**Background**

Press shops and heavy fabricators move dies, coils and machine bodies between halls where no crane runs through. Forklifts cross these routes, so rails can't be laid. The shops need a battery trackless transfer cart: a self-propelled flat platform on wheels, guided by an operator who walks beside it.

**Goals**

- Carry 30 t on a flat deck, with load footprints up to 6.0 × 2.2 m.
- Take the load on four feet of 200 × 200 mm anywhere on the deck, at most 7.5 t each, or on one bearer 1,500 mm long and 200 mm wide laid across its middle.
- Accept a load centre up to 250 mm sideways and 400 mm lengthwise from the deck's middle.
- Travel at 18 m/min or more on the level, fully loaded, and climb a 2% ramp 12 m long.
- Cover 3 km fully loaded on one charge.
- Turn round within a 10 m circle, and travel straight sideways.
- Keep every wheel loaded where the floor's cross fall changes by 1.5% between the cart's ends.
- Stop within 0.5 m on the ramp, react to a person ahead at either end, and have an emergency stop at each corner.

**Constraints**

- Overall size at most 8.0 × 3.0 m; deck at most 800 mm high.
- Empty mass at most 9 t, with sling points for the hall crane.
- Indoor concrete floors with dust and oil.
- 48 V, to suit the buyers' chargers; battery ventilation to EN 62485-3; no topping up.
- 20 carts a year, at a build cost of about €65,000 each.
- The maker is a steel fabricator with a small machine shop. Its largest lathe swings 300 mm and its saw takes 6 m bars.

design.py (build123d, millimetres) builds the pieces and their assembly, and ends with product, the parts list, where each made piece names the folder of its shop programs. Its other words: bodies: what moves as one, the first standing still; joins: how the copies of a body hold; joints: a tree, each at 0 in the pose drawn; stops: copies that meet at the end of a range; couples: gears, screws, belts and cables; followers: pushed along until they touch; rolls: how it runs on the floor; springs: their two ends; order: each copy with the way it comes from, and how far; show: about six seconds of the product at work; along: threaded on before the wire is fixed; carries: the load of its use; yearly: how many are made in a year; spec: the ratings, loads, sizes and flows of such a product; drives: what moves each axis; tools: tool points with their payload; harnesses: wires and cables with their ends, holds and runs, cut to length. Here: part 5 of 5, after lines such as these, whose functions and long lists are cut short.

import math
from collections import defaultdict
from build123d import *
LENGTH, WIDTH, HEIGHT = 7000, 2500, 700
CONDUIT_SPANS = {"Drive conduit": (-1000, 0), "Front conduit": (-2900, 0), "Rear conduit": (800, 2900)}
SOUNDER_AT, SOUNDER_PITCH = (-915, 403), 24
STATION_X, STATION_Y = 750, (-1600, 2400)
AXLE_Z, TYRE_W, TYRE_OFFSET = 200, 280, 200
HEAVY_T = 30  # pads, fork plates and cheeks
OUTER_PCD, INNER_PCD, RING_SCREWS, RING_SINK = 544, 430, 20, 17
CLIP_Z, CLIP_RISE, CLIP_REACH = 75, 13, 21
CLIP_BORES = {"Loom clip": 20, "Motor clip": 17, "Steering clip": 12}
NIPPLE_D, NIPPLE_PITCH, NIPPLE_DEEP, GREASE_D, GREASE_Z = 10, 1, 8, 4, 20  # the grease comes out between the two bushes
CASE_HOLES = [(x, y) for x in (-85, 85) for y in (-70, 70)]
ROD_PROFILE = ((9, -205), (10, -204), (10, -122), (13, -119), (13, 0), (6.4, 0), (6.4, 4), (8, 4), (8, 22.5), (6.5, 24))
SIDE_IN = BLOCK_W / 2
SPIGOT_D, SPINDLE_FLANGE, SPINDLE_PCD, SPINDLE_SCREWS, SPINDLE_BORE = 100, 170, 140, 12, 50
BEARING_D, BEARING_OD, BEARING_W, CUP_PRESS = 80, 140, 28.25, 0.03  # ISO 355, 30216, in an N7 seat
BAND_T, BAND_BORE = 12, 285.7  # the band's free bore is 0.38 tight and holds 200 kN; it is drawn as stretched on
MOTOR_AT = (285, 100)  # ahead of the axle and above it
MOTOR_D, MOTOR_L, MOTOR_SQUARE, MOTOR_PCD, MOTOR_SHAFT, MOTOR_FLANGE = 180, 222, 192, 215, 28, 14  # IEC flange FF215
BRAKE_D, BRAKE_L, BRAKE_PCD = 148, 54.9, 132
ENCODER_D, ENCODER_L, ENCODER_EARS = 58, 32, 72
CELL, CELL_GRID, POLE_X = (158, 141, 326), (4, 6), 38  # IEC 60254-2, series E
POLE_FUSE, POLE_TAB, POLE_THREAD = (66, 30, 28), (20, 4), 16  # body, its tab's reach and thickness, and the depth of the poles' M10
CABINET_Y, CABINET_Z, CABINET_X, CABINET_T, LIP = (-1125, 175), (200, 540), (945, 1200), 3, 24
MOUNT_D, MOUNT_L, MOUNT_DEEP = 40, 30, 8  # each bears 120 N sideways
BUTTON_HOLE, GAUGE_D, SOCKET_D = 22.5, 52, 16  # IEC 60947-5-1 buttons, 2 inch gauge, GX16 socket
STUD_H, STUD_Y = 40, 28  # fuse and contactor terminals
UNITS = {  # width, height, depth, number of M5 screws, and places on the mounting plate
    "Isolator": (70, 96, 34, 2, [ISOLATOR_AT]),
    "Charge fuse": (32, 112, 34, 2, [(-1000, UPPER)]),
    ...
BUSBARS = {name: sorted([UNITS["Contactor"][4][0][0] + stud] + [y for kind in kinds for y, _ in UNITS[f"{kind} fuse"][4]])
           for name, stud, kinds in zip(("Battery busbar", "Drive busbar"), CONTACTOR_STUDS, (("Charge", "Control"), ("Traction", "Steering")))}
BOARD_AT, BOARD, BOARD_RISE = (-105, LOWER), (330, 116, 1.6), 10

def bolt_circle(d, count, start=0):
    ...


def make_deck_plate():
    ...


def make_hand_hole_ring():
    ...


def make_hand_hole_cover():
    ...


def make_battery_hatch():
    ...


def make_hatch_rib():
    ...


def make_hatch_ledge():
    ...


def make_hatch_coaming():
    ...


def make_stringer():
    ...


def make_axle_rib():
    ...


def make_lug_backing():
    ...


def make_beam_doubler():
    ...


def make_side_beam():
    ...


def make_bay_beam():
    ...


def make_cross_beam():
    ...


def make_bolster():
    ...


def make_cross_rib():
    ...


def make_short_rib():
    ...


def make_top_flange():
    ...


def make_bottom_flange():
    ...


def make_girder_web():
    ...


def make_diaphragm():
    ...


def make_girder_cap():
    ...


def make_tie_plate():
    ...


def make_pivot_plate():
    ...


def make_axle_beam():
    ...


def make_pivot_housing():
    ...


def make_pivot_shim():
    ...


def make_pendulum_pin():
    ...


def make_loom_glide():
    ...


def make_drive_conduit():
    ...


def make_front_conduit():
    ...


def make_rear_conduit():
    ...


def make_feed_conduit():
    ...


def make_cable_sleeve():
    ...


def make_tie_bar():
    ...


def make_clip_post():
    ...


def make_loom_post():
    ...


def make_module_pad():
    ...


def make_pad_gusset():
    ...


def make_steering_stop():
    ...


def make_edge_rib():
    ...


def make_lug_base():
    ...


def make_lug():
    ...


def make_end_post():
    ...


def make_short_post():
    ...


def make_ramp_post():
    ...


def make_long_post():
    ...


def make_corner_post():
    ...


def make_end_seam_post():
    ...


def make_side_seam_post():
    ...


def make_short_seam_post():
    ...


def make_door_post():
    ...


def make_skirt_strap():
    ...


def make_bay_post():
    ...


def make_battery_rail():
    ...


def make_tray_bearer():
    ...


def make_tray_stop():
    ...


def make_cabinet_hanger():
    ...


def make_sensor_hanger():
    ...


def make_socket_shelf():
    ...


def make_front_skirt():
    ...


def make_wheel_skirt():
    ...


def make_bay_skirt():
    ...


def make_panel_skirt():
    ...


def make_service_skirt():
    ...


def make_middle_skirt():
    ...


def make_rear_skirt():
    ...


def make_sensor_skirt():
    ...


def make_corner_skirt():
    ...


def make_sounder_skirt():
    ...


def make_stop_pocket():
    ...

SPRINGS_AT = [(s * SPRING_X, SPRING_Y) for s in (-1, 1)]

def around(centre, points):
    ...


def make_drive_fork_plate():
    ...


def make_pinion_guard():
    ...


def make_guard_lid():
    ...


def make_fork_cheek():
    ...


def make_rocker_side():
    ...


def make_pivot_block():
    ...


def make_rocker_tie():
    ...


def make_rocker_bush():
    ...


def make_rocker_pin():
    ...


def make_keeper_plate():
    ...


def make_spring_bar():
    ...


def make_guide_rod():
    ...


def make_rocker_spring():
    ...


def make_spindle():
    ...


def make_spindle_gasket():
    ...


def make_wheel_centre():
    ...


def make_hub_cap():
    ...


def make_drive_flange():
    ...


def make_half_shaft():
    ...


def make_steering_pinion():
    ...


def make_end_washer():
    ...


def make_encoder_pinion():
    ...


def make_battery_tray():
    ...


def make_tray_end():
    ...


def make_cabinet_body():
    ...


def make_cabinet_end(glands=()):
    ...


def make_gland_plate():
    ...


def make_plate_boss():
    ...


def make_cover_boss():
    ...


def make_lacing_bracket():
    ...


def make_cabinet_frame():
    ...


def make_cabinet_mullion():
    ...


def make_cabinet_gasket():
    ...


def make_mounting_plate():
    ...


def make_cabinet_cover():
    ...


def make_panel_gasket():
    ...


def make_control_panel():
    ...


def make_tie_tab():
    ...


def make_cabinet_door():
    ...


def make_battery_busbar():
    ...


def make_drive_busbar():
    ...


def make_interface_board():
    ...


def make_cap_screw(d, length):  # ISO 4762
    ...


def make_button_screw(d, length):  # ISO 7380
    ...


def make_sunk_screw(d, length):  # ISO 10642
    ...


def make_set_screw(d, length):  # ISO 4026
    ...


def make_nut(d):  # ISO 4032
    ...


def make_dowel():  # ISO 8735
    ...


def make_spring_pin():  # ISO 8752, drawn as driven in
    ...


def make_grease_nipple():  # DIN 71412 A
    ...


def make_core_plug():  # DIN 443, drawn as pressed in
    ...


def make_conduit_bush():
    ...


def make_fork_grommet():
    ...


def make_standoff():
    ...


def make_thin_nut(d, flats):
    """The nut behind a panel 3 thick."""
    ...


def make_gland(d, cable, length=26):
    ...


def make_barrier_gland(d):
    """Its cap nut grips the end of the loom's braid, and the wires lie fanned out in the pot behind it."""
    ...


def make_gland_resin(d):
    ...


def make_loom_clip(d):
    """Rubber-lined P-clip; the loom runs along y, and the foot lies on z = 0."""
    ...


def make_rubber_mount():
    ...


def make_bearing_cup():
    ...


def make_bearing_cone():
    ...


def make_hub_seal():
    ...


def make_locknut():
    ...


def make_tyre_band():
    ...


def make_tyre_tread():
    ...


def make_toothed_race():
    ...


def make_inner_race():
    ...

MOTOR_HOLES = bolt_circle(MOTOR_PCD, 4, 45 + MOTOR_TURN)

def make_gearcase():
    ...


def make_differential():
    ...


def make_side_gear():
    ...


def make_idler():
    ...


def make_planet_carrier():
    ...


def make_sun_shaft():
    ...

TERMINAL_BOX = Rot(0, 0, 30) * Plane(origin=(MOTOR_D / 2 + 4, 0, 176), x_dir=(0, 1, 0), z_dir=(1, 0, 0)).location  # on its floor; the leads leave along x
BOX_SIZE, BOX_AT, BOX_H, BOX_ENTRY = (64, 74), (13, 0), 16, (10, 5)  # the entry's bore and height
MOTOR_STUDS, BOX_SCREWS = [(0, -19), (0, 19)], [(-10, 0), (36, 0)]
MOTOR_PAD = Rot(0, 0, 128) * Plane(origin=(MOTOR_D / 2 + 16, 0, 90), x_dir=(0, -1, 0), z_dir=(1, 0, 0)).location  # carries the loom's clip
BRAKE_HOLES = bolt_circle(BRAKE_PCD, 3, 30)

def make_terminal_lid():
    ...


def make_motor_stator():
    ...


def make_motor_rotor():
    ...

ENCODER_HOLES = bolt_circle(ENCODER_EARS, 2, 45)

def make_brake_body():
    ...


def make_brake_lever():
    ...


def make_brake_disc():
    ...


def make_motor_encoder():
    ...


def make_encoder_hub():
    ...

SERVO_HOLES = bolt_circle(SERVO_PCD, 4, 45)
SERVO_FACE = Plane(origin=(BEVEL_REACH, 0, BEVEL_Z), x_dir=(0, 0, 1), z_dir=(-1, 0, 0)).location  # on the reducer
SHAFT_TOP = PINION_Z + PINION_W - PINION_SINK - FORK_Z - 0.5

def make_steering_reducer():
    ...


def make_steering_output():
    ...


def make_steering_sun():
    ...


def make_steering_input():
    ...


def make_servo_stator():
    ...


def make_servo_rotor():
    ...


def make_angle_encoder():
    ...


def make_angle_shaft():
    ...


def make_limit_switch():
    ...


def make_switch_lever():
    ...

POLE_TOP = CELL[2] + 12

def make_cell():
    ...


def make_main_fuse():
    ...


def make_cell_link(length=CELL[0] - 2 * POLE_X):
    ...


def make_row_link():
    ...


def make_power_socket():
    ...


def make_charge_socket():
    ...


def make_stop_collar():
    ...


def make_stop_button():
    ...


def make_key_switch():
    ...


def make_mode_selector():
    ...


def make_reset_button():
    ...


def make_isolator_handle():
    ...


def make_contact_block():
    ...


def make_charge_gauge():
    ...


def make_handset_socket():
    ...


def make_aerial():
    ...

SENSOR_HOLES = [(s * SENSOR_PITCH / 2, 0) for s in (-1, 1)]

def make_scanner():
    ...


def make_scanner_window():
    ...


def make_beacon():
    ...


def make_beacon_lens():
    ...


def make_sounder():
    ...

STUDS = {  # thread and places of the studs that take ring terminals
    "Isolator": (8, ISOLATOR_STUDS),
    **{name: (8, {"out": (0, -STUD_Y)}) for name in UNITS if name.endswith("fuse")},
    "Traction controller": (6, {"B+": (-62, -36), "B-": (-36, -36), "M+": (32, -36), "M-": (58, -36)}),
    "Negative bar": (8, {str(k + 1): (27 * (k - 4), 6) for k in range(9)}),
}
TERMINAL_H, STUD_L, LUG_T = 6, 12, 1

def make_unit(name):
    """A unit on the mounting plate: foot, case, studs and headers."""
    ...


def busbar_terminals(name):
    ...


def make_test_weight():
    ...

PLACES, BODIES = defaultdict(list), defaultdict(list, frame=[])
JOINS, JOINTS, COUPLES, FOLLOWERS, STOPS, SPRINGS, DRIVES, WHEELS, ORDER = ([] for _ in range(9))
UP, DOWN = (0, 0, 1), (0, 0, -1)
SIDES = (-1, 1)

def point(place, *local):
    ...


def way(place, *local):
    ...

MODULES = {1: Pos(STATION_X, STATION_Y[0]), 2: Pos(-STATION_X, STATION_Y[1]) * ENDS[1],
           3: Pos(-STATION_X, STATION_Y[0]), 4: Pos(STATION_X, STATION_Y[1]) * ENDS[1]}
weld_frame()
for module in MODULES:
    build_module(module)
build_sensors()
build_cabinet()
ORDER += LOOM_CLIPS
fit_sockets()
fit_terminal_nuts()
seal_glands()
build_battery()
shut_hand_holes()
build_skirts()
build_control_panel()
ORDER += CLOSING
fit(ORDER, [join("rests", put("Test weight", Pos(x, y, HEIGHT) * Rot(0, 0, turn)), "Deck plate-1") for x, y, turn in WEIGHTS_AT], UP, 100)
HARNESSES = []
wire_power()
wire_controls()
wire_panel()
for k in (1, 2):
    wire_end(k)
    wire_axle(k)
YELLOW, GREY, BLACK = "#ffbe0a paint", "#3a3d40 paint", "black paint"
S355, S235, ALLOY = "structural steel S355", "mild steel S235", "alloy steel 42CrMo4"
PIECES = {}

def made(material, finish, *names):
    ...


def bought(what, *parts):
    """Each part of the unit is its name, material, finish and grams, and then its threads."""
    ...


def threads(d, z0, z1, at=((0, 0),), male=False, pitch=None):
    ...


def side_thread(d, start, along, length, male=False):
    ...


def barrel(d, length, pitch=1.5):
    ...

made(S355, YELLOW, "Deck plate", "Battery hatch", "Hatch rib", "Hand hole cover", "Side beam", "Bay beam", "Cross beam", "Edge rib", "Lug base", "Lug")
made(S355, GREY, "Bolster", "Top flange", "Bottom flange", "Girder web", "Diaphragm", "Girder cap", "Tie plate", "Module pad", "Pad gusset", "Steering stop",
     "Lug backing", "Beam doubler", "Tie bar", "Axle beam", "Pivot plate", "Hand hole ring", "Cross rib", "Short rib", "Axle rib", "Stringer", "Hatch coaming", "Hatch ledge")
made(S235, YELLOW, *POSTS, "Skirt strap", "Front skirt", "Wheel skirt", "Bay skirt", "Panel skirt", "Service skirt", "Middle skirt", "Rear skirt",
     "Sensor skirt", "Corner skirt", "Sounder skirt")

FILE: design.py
made(S235, GREY, *CONDUIT_SPANS, "Feed conduit", "Cable sleeve", "Clip post", "Bay post", "Battery rail", "Tray bearer", "Tray stop",
     "Cabinet hanger", "Sensor hanger", "Socket shelf", "Control panel", "Tie tab",
     "Battery tray", "Tray end", "Cabinet body", "Cabinet end", "Gland plate", "Plate boss", "Cabinet frame", "Cover boss", "Cabinet door", "Pinion guard", "Guard lid")
made(S235, BLACK, "Cabinet cover", "Loom post")
made(S355, BLACK, "Drive fork plate", "Fork cheek", "Rocker side", "Pivot block", "Rocker tie", "Spring bar", "Hub cap")
made(S355, "zinc steel", "Keeper plate", "End washer", "Pivot shim")
made(ALLOY, "blackened steel", "Spindle", "Half-shaft", "Drive flange", "Rocker pin", "Pendulum pin")
made("steel C45", "blackened steel", "Pivot housing")
made("steel C45", "zinc steel", "Guide rod")
made("spring steel", "blackened steel", "Rocker spring")
made("phosphor bronze", "bronze", "Rocker bush")
made("cast iron", BLACK, "Wheel centre")
made("case-hardening steel 16MnCr5", "blackened steel", "Steering pinion")
made("acetal (POM)", "white plastic", "Encoder pinion", "Loom glide")
made("ASA", "#14569e plastic", "Stop pocket")
made("galvanised steel DX51D", "zinc steel", "Lacing bracket")
made("aluminium 6061-T6", "aluminium", "Mounting plate", "Cabinet mullion")
made("foam", "black rubber", "Cabinet gasket", "Panel gasket", "Spindle gasket")
made("copper", "tin", *BUSBARS)
made("FR4", "green", "Interface board")
PIECES["Guide rod"]["threads"] = threads(16, ROD_PROFILE[-3][1], ROD_PROFILE[-1][1], male=True)
PIECES["Drive fork plate"]["threads"] = threads(16, 0, HEAVY_T, SPRINGS_AT)

STEEL, ALUMINIUM = "steel C45", "aluminium 6061-T6"
bought("slewing ring 612 x 390 x 80, crossed rollers, sealed",
       ("Toothed race", ALLOY, "blackened steel", 46000),
       ("Inner race", ALLOY, "blackened steel", 36000, threads(16, 0, 34, bolt_circle(INNER_PCD, RING_SCREWS))))
bought("taper roller bearing 30216, 80 x 140 x 28.25", ("Bearing cup", "bearing steel 100Cr6", "ground steel", 528), ("Bearing cone", "bearing steel 100Cr6", "ground steel", 1072))
bought("rotary shaft seal 110 x 140 x 12, type A, nbr", ("Hub seal", "rubber NBR", "black rubber", 95))
bought("self-locking bearing locknut KMK 16, M80x2", ("Locknut", STEEL, "blackened steel", 450, threads(BEARING_D, 0, 18, pitch=2)))
bought(f"press-on band tyre 400 x {TYRE_W}, bore {BAND_BORE} H8, crowned, polyurethane 95 Shore A, 9800 kg at 2 km/h",
       ("Tyre band", S355, BLACK, 24600), ("Tyre tread", "TPU", "#2e302a rubber", 15000))
bought(f"core plug DIN 443, {SPINDLE_BORE}", ("Core plug", "steel DC01", "zinc steel", 32))
bought("dowel pin ISO 8735, 12 x 30, with pulling thread", ("Dowel", "bearing steel 100Cr6", "ground steel", 25))
bought("slotted spring pin ISO 8752 8 x 40, heavy duty, 42.76 kN", ("Spring pin", "spring steel", "blackened steel", 8.9))
bought("grease nipple M10x1, DIN 71412 A, straight", ("Grease nipple", STEEL, "zinc steel", 6, barrel(NIPPLE_D, 5.5, NIPPLE_PITCH)))
bought("ribbed push-in conduit bush for a bore of 42", ("Conduit bush", "LDPE", "black plastic", 6))
bought("ribbed push-in cable grommet for a hole of 70", ("Fork grommet", "LDPE", "black plastic", 15))
bought("helical-planetary axle reducer 95:1 with spur differential, 1700 N m, 2400 braking, ISO 14 splined hubs",
       ("Gearcase", "ductile iron", GREY, 42000, threads(12, SIDE_IN, SIDE_IN - 26, CASE_HOLES + around(MOTOR_AT, MOTOR_HOLES))),
       ("Differential", STEEL, "steel", 4800), ("Side gear", STEEL, "steel", 550), ("Idler", STEEL, "steel", 3400),
       ("Planet carrier", STEEL, "steel", 9000), ("Sun shaft", STEEL, "steel", 1150))
bought("DC traction motor 48 V 2.2 kW, 1500 rpm, 14 N m, 54 A, with sealed terminal box",
       ("Motor stator", S235, BLACK, 24000, threads(6, MOTOR_L, MOTOR_L - 14, BRAKE_HOLES),
        side_thread(6, point(MOTOR_PAD, CLIP_REACH, 0, 0), way(MOTOR_PAD, *DOWN), 12),
        *[side_thread(8, point(TERMINAL_BOX, *stud), way(TERMINAL_BOX, *UP), STUD_L, male=True) for stud in MOTOR_STUDS],
        *[side_thread(4, point(TERMINAL_BOX, *hole, BOX_H), way(TERMINAL_BOX, *DOWN), 10) for hole in BOX_SCREWS]),
       ("Motor rotor", STEEL, "copper", 12000), ("Terminal lid", S235, BLACK, 72))
bought("spring-applied brake 32 N m, 24 V, bore 25, 148 x 54.9, set to 25 N m, with lockable hand release",
       ("Brake body", S235, "zinc steel", 4400, threads(4, BRAKE_L, BRAKE_L - 10, ENCODER_HOLES)), ("Brake disc", STEEL, "blackened steel", 480),
       ("Brake lever", S235, "zinc steel", 170))
bought("hollow-shaft incremental encoder 58 mm, 1024 pulses", ("Motor encoder", ALUMINIUM, "aluminium", 200),
       ("Encoder hub", STEEL, "steel", 120, side_thread(4, (12, 0, ENCODER_L + 4), (-1, 0, 0), 6)))
bought("right-angle planetary steering reducer 400:1, 1500 N m, ISO 14 splined output",
       ("Steering reducer", "ductile iron", "#d8401c paint", 13000, *[side_thread(5, point(SERVO_FACE, *hole), way(SERVO_FACE, *UP), 14) for hole in SERVO_HOLES]),
       ("Steering output", STEEL, "steel", 10000, threads(12, SHAFT_TOP, SHAFT_TOP - 28)), ("Steering sun", STEEL, "steel", 340), ("Steering input", STEEL, "steel", 210))
bought("servo motor 48 V 1000 W, 3000 rpm, 3.2 N m, with brake and built-in CANopen drive, safe torque off",
       ("Servo stator", ALUMINIUM, BLACK, 3400), ("Servo rotor", STEEL, "steel", 1500))
bought("multi-turn absolute encoder 58 mm, SSI, with bearing flange", ("Angle encoder", ALUMINIUM, "aluminium", 480), ("Angle shaft", "stainless steel 303", "steel", 90))
bought("roller-lever limit switch, 1 NC, IP67, M12", ("Limit switch", "zinc", "#2a6f8f paint", 280), ("Switch lever", STEEL, "zinc steel", 60))
bought("sealed gel lead-acid traction battery 48 V 280 Ah, 24 cells with insulated links",
       ("Cell", "PP", "#2b2b2d plastic", 20000, threads(10, POLE_TOP, POLE_TOP - POLE_THREAD, [(s * POLE_X, 0) for s in SIDES])),
       ("Cell link", "copper", "black plastic", 95), ("Row link", "copper", "black plastic", 130))
bought("fuse 160 A 80 V DC in insulated pole holder", ("Main fuse", "PBT-GF30 V0", "black plastic", 140))
bought("battery connector SB175", ("Power socket", "PC", "dark grey plastic", 150))
bought("charging connector 80 A with two pilot contacts", ("Charge socket", "PC", "dark grey plastic", 130))
CARRIER = threads(22, -17, -13, pitch=1.5)
bought("mushroom emergency stop, 22 mm hole, 40 mm head, 2 NC, push-in terminals",
       ("Stop collar", "PA6", "black plastic", 14, barrel(22, 17)), ("Stop button", "PA6", "red plastic", 14), ("Stop contacts", "PA6", "grey plastic", 28, CARRIER))
for name, what in (("Key switch", "key switch, 2 NO, 10 A"), ("Mode selector", "three-way selector, 2 NO"), ("Reset button", "flush push button, 1 NO")):
    bought(what + ", 22 mm hole, twin push-in terminals", (name, "zinc", "chrome", 50, barrel(22, 17)), (name.split()[0] + " contacts", "PA6", "grey plastic", 20, CARRIER))
bought("battery charge gauge 48 V, 52 mm", ("Charge gauge", "ABS", "black plastic", 80, barrel(GAUGE_D, 40)))
bought("aviation panel socket 16 mm, 8 pins, 4 A, front mounted", ("Handset socket", "zinc", "nickel", 14, barrel(SOCKET_D, 12, 1)))
bought("stub aerial 433 MHz, through-panel, SMA", ("Aerial", "ABS", "black plastic", 35, barrel(SOCKET_D, 12, 1)))
bought("laser area scanner 24 V, 4 m, 180 degrees, two monitored outputs, two switched fields",
       ("Scanner", ALUMINIUM, "grey paint", 250, threads(5, 0, 10, SENSOR_HOLES)), ("Scanner window", "PC", "black plastic", 40))
bought("LED warning beacon with spot lamp 24 V 3 W, with brass inserts", ("Beacon", "ABS", "#3f6fc4 plastic", 90, threads(5, 0, 10, SENSOR_HOLES)), ("Beacon lens", "PC", "#a01410 plastic", 50))
bought("travel sounder 24 V 3 W, with brass inserts", ("Sounder", "ABS", "black plastic", 160, threads(6, 0, -11, [(s * SOUNDER_PITCH / 2, 0) for s in SIDES])))
bought("rubber buffer mount 40 x 30 M8, two tapped holes", ("Rubber mount", "rubber NR", "black rubber", 81, threads(8, 0, MOUNT_DEEP), threads(8, MOUNT_L, MOUNT_L - MOUNT_DEEP)))
for name, size in CLIP_BORES.items():
    bought(f"cushioned loom clip, bore {size}, for an M6 screw", (name, "steel DC01", "zinc steel", 16))
bought("male-female hexagon standoff M3 x 10 + 6, brass", ("Standoff", "brass C360", "brass", 2, barrel(3, 6, 0.5), threads(3, BOARD_RISE, 3)))
bought("cable gland M20 x 1.5, nylon, IP68", ("Gland M20", "PA6", "black plastic", 20, barrel(20, 10)))
for size, grams, resin in ((25, 140, 10), (40, 330, 26)):
    bought(f"barrier cable gland M{size} x 1.5 for single cores, resin sealed, brass, IP68", (f"Gland M{size}", "brass C360", "nickel", grams, barrel(size, 10)))
    bought(f"two-part potting resin, pack for a barrier gland M{size}", (f"Gland resin M{size}", "resin", "black plastic", resin))
THIN_NUTS = {"Switch nut": (22, 27, 1.5), "Gauge nut": (GAUGE_D, 57, 1.5), "Socket nut": (SOCKET_D, 19, 1), "Gland nut M20": (20, 24, 1.5),
             "Gland nut M25": (25, 30, 1.5), "Gland nut M40": (40, 46, 1.5)}
for nut, (size, _, fine) in THIN_NUTS.items():
    bought(f"hex lock nut M{size}x{fine}", (nut, "brass C360", "nickel", size / 4, threads(size, -CABINET_T - 4, -CABINET_T, pitch=fine)))
for name, what, finish, grams in (
        ("Isolator", "battery isolator 48 V 250 A with door-coupled handle", "grey plastic", 600),
        ("Charge fuse", "fuse 50 A 80 V DC in bolt-down holder", "black plastic", 120),
        ("Control fuse", "fuse 10 A 80 V DC in bolt-down holder", "black plastic", 120),
        ("Contactor", "main contactor 48 V 200 A, 24 V coil, with mirror contact and precharge resistor", "black plastic", 650),
        ("Traction fuse", "fuse 80 A 80 V DC in bolt-down holder", "black plastic", 120),
        ("Steering fuse", "fuse 40 A 80 V DC in bolt-down holder", "black plastic", 120),
        ("Traction controller", "DC traction controller 48 V 150 A, four quadrants, CANopen, safe torque off, direction output", "black paint", 1500),
        ("Negative bar", "insulated busbar 250 A, 9 studs M8", "black plastic", 500),
        ("Converter", "isolated DC-DC converter 48 V to 24 V, 240 W", "aluminium", 700),
        ("Radio receiver", "radio remote receiver 24 V, CANopen, two stop relays and a function relay", "#e07b16 plastic", 300),
        ("Safety relay", "configurable safety relay 24 V, 20 inputs, two outputs of 6 A, four signal outputs, muting, monitored reset", "yellow plastic", 400),
        ("PLC", "compact PLC 24 V, 16 inputs, 8 outputs in two groups, CANopen", "grey plastic", 450)):
    (size, studs), foot = STUDS.get(name, (8, {})), UNITS[name][2] + TERMINAL_H
    bought(what, (name, "PBT-GF30 V0", finish, grams, threads(8, STUD_H, STUD_H - 14, busbar_terminals(name)), threads(size, foot, foot + STUD_L, studs.values(), male=True)))
bought(PIECES["Isolator"]["bought"], ("Isolator handle", "PA6", "dark grey plastic", 40, barrel(22, 17)))
bought("steel test weight 1.3 t", ("Test weight", S235, "#5a5048 paint", 1300000))
PIECES["Test weight"]["prop"] = True
PIECES.update({f"Nut M{size}": {"bought": f"ISO4032 M{size}"} for size in (6, 8)})
for screw in [name for name in PLACES if " screw M" in name]:
    standard = {"Cap": "ISO4762", "Button": "ISO7380", "Skirt": "ISO7380", "Set": "ISO4026", "Sunk": "ISO10642"}[screw.split()[0]]
    PIECES[screw] = {"bought": f"{standard} {screw.split()[-1]}", **({"finish": YELLOW} if screw.startswith("Skirt") else {})}


def copies(name, piece):
    return [place * piece for place in PLACES[name]]


if __name__ == "__main__":
    assembly = Compound(children=[
        *copies("Deck plate", make_deck_plate()),  # Deck plate
        *copies("Battery hatch", make_battery_hatch()),  # Battery hatch
        *copies("Hatch rib", make_hatch_rib()),  # Hatch rib
        *copies("Hatch ledge", make_hatch_ledge()),  # Hatch ledge
        *copies("Hatch coaming", make_hatch_coaming()),  # Hatch coaming
        *copies("Hand hole cover", make_hand_hole_cover()),  # Hand hole cover
        *copies("Hand hole ring", make_hand_hole_ring()),  # Hand hole ring
        *copies("Side beam", make_side_beam()),  # Side beam
        *copies("Bay beam", make_bay_beam()),  # Bay beam
        *copies("Beam doubler", make_beam_doubler()),  # Beam doubler
        *copies("Cross beam", make_cross_beam()),  # Cross beam
        *copies("Cross rib", make_cross_rib()),  # Cross rib
        *copies("Short rib", make_short_rib()),  # Short rib
        *copies("Axle rib", make_axle_rib()),  # Axle rib
        *copies("Stringer", make_stringer()),  # Stringer
        *copies("Edge rib", make_edge_rib()),  # Edge rib
        *copies("Lug base", make_lug_base()),  # Lug base
        *copies("Lug", make_lug()),  # Lug
        *copies("Bolster", make_bolster()),  # Bolster

        *copies("Top flange", make_top_flange()),  # Top flange
        *copies("Bottom flange", make_bottom_flange()),  # Bottom flange
        *copies("Girder web", make_girder_web()),  # Girder web
        *copies("Diaphragm", make_diaphragm()),  # Diaphragm
        *copies("Girder cap", make_girder_cap()),  # Girder cap
        *copies("Tie plate", make_tie_plate()),  # Tie plate
        *copies("Pivot plate", make_pivot_plate()),  # Pivot plate
        *copies("Axle beam", make_axle_beam()),  # Axle beam
        *copies("Pivot housing", make_pivot_housing()),  # Pivot housing
        *copies("Pivot shim", make_pivot_shim()),  # Pivot shim
        *copies("Pendulum pin", make_pendulum_pin()),  # Pendulum pin
        *copies("Module pad", make_module_pad()),  # Module pad
        *copies("Loom glide", make_loom_glide()),  # Loom glide
        *copies("Pad gusset", make_pad_gusset()),  # Pad gusset
        *copies("Steering stop", make_steering_stop()),  # Steering stop
        *copies("Lug backing", make_lug_backing()),  # Lug backing
        *copies("Tie bar", make_tie_bar()),  # Tie bar
        *copies("End post", make_end_post()),  # End post
        *copies("Short post", make_short_post()),  # Short post
        *copies("Ramp post", make_ramp_post()),  # Ramp post
        *copies("Long post", make_long_post()),  # Long post
        *copies("Corner post", make_corner_post()),  # Corner post
        *copies("End seam post", make_end_seam_post()),  # End seam post
        *copies("Side seam post", make_side_seam_post()),  # Side seam post
        *copies("Short seam post", make_short_seam_post()),  # Short seam post
        *copies("Door post", make_door_post()),  # Door post
        *copies("Skirt strap", make_skirt_strap()),  # Skirt strap
        *copies("Front skirt", make_front_skirt()),  # Front skirt
        *copies("Wheel skirt", make_wheel_skirt()),  # Wheel skirt
        *copies("Bay skirt", make_bay_skirt()),  # Bay skirt
        *copies("Panel skirt", make_panel_skirt()),  # Panel skirt
        *copies("Service skirt", make_service_skirt()),  # Service skirt
        *copies("Middle skirt", make_middle_skirt()),  # Middle skirt
        *copies("Rear skirt", make_rear_skirt()),  # Rear skirt
        *copies("Sensor skirt", make_sensor_skirt()),  # Sensor skirt
        *copies("Corner skirt", make_corner_skirt()),  # Corner skirt
        *copies("Sounder skirt", make_sounder_skirt()),  # Sounder skirt
        *copies("Drive conduit", make_drive_conduit()),  # Drive conduit
        *copies("Front conduit", make_front_conduit()),  # Front conduit
        *copies("Rear conduit", make_rear_conduit()),  # Rear conduit
        *copies("Feed conduit", make_feed_conduit()),  # Feed conduit
        *copies("Cable sleeve", make_cable_sleeve()),  # Cable sleeve
        *copies("Clip post", make_clip_post()),  # Clip post
        *copies("Loom post", make_loom_post()),  # Loom post
        *copies("Bay post", make_bay_post()),  # Bay post
        *copies("Battery rail", make_battery_rail()),  # Battery rail
        *copies("Tray bearer", make_tray_bearer()),  # Tray bearer
        *copies("Tray stop", make_tray_stop()),  # Tray stop
        *copies("Cabinet hanger", make_cabinet_hanger()),  # Cabinet hanger
        *copies("Sensor hanger", make_sensor_hanger()),  # Sensor hanger
        *copies("Socket shelf", make_socket_shelf()),  # Socket shelf
        *copies("Battery tray", make_battery_tray()),  # Battery tray
        *copies("Tray end", make_tray_end()),  # Tray end
        *copies("Cabinet body", make_cabinet_body()),  # Cabinet body
        *copies("Cabinet end", make_cabinet_end()),  # Cabinet end
        *copies("Gland plate", make_gland_plate()),  # Gland plate
        *copies("Plate boss", make_plate_boss()),  # Plate boss
        *copies("Cabinet frame", make_cabinet_frame()),  # Cabinet frame
        *copies("Cover boss", make_cover_boss()),  # Cover boss
        *copies("Cabinet door", make_cabinet_door()),  # Cabinet door
        *copies("Cabinet cover", make_cabinet_cover()),  # Cabinet cover
        *copies("Pinion guard", make_pinion_guard()),  # Pinion guard
        *copies("Guard lid", make_guard_lid()),  # Guard lid
        *copies("Control panel", make_control_panel()),  # Control panel
        *copies("Tie tab", make_tie_tab()),  # Tie tab
        *copies("Drive fork plate", make_drive_fork_plate()),  # Drive fork plate
        *copies("Fork cheek", make_fork_cheek()),  # Fork cheek
        *copies("Rocker side", make_rocker_side()),  # Rocker side
        *copies("Pivot block", make_pivot_block()),  # Pivot block
        *copies("Rocker tie", make_rocker_tie()),  # Rocker tie
        *copies("Spring bar", make_spring_bar()),  # Spring bar
        *copies("Hub cap", make_hub_cap()),  # Hub cap
        *copies("Keeper plate", make_keeper_plate()),  # Keeper plate
        *copies("End washer", make_end_washer()),  # End washer
        *copies("Spindle", make_spindle()),  # Spindle
        *copies("Half-shaft", make_half_shaft()),  # Half-shaft
        *copies("Drive flange", make_drive_flange()),  # Drive flange
        *copies("Rocker pin", make_rocker_pin()),  # Rocker pin
        *copies("Guide rod", make_guide_rod()),  # Guide rod
        *copies("Rocker spring", make_rocker_spring()),  # Rocker spring
        *copies("Rocker bush", make_rocker_bush()),  # Rocker bush
        *copies("Wheel centre", make_wheel_centre()),  # Wheel centre
        *copies("Steering pinion", make_steering_pinion()),  # Steering pinion
        *copies("Encoder pinion", make_encoder_pinion()),  # Encoder pinion
        *copies("Stop pocket", make_stop_pocket()),  # Stop pocket
        *copies("Lacing bracket", make_lacing_bracket()),  # Lacing bracket
        *copies("Mounting plate", make_mounting_plate()),  # Mounting plate
        *copies("Cabinet mullion", make_cabinet_mullion()),  # Cabinet mullion
        *copies("Cabinet gasket", make_cabinet_gasket()),  # Cabinet gasket
        *copies("Panel gasket", make_panel_gasket()),  # Panel gasket
        *copies("Spindle gasket", make_spindle_gasket()),  # Spindle gasket
        *copies("Battery busbar", make_battery_busbar()),  # Battery busbar
        *copies("Drive busbar", make_drive_busbar()),  # Drive busbar
        *copies("Interface board", make_interface_board()),  # Interface board
        *copies("Toothed race", make_toothed_race()),  # Toothed race
        *copies("Inner race", make_inner_race()),  # Inner race
        *copies("Bearing cup", make_bearing_cup()),  # Bearing cup
        *copies("Bearing cone", make_bearing_cone()),  # Bearing cone
        *copies("Hub seal", make_hub_seal()),  # Hub seal
        *copies("Locknut", make_locknut()),  # Locknut
        *copies("Tyre band", make_tyre_band()),  # Tyre band
        *copies("Tyre tread", make_tyre_tread()),  # Tyre tread
        *copies("Core plug", make_core_plug()),  # Core plug
        *copies("Dowel", make_dowel()),  # Dowel
        *copies("Spring pin", make_spring_pin()),  # Spring pin
        *copies("Grease nipple", make_grease_nipple()),  # Grease nipple
        *copies("Conduit bush", make_conduit_bush()),  # Conduit bush
        *copies("Fork grommet", make_fork_grommet()),  # Fork grommet
        *copies("Gearcase", make_gearcase()),  # Gearcase
        *copies("Differential", make_differential()),  # Differential
        *copies("Side gear", make_side_gear()),  # Side gear
        *copies("Idler", make_idler()),  # Idler
        *copies("Planet carrier", make_planet_carrier()),  # Planet carrier
        *copies("Sun shaft", make_sun_shaft()),  # Sun shaft
        *copies("Motor stator", make_motor_stator()),  # Motor stator
        *copies("Motor rotor", make_motor_rotor()),  # Motor rotor
        *copies("Terminal lid", make_terminal_lid()),  # Terminal lid
        *copies("Brake body", make_brake_body()),  # Brake body
        *copies("Brake disc", make_brake_disc()),  # Brake disc
        *copies("Brake lever", make_brake_lever()),  # Brake lever
        *copies("Motor encoder", make_motor_encoder()),  # Motor encoder
        *copies("Encoder hub", make_encoder_hub()),  # Encoder hub
        *copies("Steering reducer", make_steering_reducer()),  # Steering reducer
        *copies("Steering output", make_steering_output()),  # Steering output
        *copies("Steering sun", make_steering_sun()),  # Steering sun
        *copies("Steering input", make_steering_input()),  # Steering input
        *copies("Servo stator", make_servo_stator()),  # Servo stator
        *copies("Servo rotor", make_servo_rotor()),  # Servo rotor
        *copies("Angle encoder", make_angle_encoder()),  # Angle encoder
        *copies("Angle shaft", make_angle_shaft()),  # Angle shaft
        *copies("Limit switch", make_limit_switch()),  # Limit switch
        *copies("Switch lever", make_switch_lever()),  # Switch lever
        *copies("Cell", make_cell()),  # Cell
        *copies("Cell link", make_cell_link()),  # Cell link
        *copies("Row link", make_row_link()),  # Row link
        *copies("Power socket", make_power_socket()),  # Power socket
        *copies("Charge socket", make_charge_socket()),  # Charge socket
        *copies("Stop collar", make_stop_collar()),  # Stop collar
        *copies("Stop button", make_stop_button()),  # Stop button
        *copies("Stop contacts", make_contact_block()),  # Stop contacts
        *copies("Key switch", make_key_switch()),  # Key switch
        *copies("Key contacts", make_contact_block()),  # Key contacts
        *copies("Mode selector", make_mode_selector()),  # Mode selector
        *copies("Mode contacts", make_contact_block()),  # Mode contacts
        *copies("Reset button", make_reset_button()),  # Reset button
        *copies("Reset contacts", make_contact_block()),  # Reset contacts
        *copies("Charge gauge", make_charge_gauge()),  # Charge gauge
        *copies("Handset socket", make_handset_socket()),  # Handset socket
        *copies("Aerial", make_aerial()),  # Aerial
        *copies("Scanner", make_scanner()),  # Scanner
        *copies("Scanner window", make_scanner_window()),  # Scanner window
        *copies("Beacon", make_beacon()),  # Beacon
        *copies("Beacon lens", make_beacon_lens()),  # Beacon lens
        *copies("Sounder", make_sounder()),  # Sounder
        *copies("Rubber mount", make_rubber_mount()),  # Rubber mount
        *copies("Loom clip", make_loom_clip(CLIP_BORES["Loom clip"])),  # Loom clip
        *copies("Motor clip", make_loom_clip(CLIP_BORES["Motor clip"])),  # Motor clip
        *copies("Steering clip", make_loom_clip(CLIP_BORES["Steering clip"])),  # Steering clip
        *copies("Standoff", make_standoff()),  # Standoff
        *copies("Gland M20", make_gland(20, 12)),  # Gland M20
        *copies("Gland M25", make_barrier_gland(25)),  # Gland M25
        *copies("Gland M40", make_barrier_gland(40)),  # Gland M40
        *copies("Gland resin M25", make_gland_resin(25)),  # Gland resin M25
        *copies("Gland resin M40", make_gland_resin(40)),  # Gland resin M40
        *copies("Switch nut", make_thin_nut(*THIN_NUTS["Switch nut"][:2])),  # Switch nut
        *copies("Gauge nut", make_thin_nut(*THIN_NUTS["Gauge nut"][:2])),  # Gauge nut
        *copies("Socket nut", make_thin_nut(*THIN_NUTS["Socket nut"][:2])),  # Socket nut
        *copies("Gland nut M20", make_thin_nut(*THIN_NUTS["Gland nut M20"][:2])),  # Gland nut M20
        *copies("Gland nut M25", make_thin_nut(*THIN_NUTS["Gland nut M25"][:2])),  # Gland nut M25
        *copies("Gland nut M40", make_thin_nut(*THIN_NUTS["Gland nut M40"][:2])),  # Gland nut M40
        *copies("Isolator", make_unit("Isolator")),  # Isolator
        *copies("Charge fuse", make_unit("Charge fuse")),  # Charge fuse
        *copies("Control fuse", make_unit("Control fuse")),  # Control fuse
        *copies("Main fuse", make_main_fuse()),  # Main fuse
        *copies("Contactor", make_unit("Contactor")),  # Contactor
        *copies("Traction fuse", make_unit("Traction fuse")),  # Traction fuse
        *copies("Steering fuse", make_unit("Steering fuse")),  # Steering fuse
        *copies("Traction controller", make_unit("Traction controller")),  # Traction controller
        *copies("Negative bar", make_unit("Negative bar")),  # Negative bar
        *copies("Converter", make_unit("Converter")),  # Converter
        *copies("Radio receiver", make_unit("Radio receiver")),  # Radio receiver
        *copies("Safety relay", make_unit("Safety relay")),  # Safety relay
        *copies("PLC", make_unit("PLC")),  # PLC
        *copies("Isolator handle", make_isolator_handle()),  # Isolator handle
        *copies("Test weight", make_test_weight()),  # Test weight
        *copies("Nut M6", make_nut(6)),  # Nut M6
        *copies("Nut M8", make_nut(8)),  # Nut M8
        *copies("Cap screw M16x80", make_cap_screw(16, 80)),  # Cap screw M16x80
        *copies("Cap screw M5x50", make_cap_screw(5, 50)),  # Cap screw M5x50
        *copies("Button screw M6x12", make_button_screw(6, 12)),  # Button screw M6x12
        *copies("Cap screw M10x35", make_cap_screw(10, 35)),  # Cap screw M10x35
        *copies("Cap screw M12x30", make_cap_screw(12, 30)),  # Cap screw M12x30
        *copies("Cap screw M5x20", make_cap_screw(5, 20)),  # Cap screw M5x20
        *copies("Cap screw M8x20", make_cap_screw(8, 20)),  # Cap screw M8x20
        *copies("Set screw M5x10", make_set_screw(5, 10)),  # Set screw M5x10
        *copies("Cap screw M6x40", make_cap_screw(6, 40)),  # Cap screw M6x40
        *copies("Cap screw M16x55", make_cap_screw(16, 55)),  # Cap screw M16x55
        *copies("Cap screw M12x40", make_cap_screw(12, 40)),  # Cap screw M12x40
        *copies("Cap screw M12x35", make_cap_screw(12, 35)),  # Cap screw M12x35
        *copies("Cap screw M6x65", make_cap_screw(6, 65)),  # Cap screw M6x65
        *copies("Set screw M4x6", make_set_screw(4, 6)),  # Set screw M4x6
        *copies("Button screw M4x10", make_button_screw(4, 10)),  # Button screw M4x10
        *copies("Cap screw M10x45", make_cap_screw(10, 45)),  # Cap screw M10x45
        *copies("Cap screw M10x25", make_cap_screw(10, 25)),  # Cap screw M10x25
        *copies("Cap screw M5x10", make_cap_screw(5, 10)),  # Cap screw M5x10
        *copies("Cap screw M8x10", make_cap_screw(8, 10)),  # Cap screw M8x10
        *copies("Cap screw M5x12", make_cap_screw(5, 12)),  # Cap screw M5x12
        *copies("Cap screw M8x16", make_cap_screw(8, 16)),  # Cap screw M8x16
        *copies("Cap screw M3x6", make_cap_screw(3, 6)),  # Cap screw M3x6
        *copies("Button screw M6x16", make_button_screw(6, 16)),  # Button screw M6x16
        *copies("Cap screw M8x12", make_cap_screw(8, 12)),  # Cap screw M8x12
        *copies("Cap screw M6x35", make_cap_screw(6, 35)),  # Cap screw M6x35
        *copies("Button screw M4x8", make_button_screw(4, 8)),  # Button screw M4x8
        *copies("Cap screw M10x16", make_cap_screw(10, 16)),  # Cap screw M10x16
        *copies("Set screw M12x12", make_set_screw(12, 12)),  # Set screw M12x12
        *copies("Sunk screw M8x25", make_sunk_screw(8, 25)),  # Sunk screw M8x25
        *copies("Sunk screw M10x30", make_sunk_screw(10, 30)),  # Sunk screw M10x30
        *copies("Cap screw M8x35", make_cap_screw(8, 35)),  # Cap screw M8x35
        *copies("Button screw M6x40", make_button_screw(6, 40)),  # Button screw M6x40
        *copies("Skirt screw M6x12", make_button_screw(6, 12)),  # Skirt screw M6x12
    ])

SPIN = round(math.degrees(math.atan2((STATION_Y[1] - STATION_Y[0]) / 2, STATION_X)))  # every axle then points at the cart's middle


def steered(*angles):
    """The four modules' angles; each drive's two wheels roll round its steering axis."""
    return {**{f"steer {k}": angle for k, angle in zip(MODULES, angles)},
            **{f"differential {k}a": s * angle * TYRE_OFFSET / AXLE_Z for k, s, angle in zip(MODULES, SIDES, angles)}}


product = {
    "name": "Battery trackless transfer cart, 30 t",
    "yearly": 20,
    "pieces": PIECES,
    "bodies": dict(BODIES),
    "joins": JOINS,
    "joints": JOINTS,
    "stops": STOPS,
    "couples": COUPLES,
    "followers": FOLLOWERS,
    "springs": SPRINGS,
    "drives": DRIVES,
    "rolls": {"along": [0, -1, 0], "wheels": WHEELS},
    "tools": [{"on": "Deck plate-1", "at": [0, sum(STATION_Y) / 2, HEIGHT], "payload_kg": 30000}],
    "carries": [{"on": ["Deck plate-1"], "newtons": 294000}],
    "harnesses": HARNESSES,
    "order": ORDER,
    "show": [
        {"move": {"roll": 1200}, "seconds": 2},
        {"move": steered(-SPIN, -SPIN, SPIN, SPIN), "seconds": 1.5},
        {"move": steered(90, 90, 90, 90), "seconds": 2},
        {"move": steered(0, 0, 0, 0), "seconds": 1.5},
        {"move": {"roll": 0}, "seconds": 2},
    ],
    "spec": {"size": [WIDTH + 200, LENGTH, None], "grams": 6900000, "volts": 48},
}
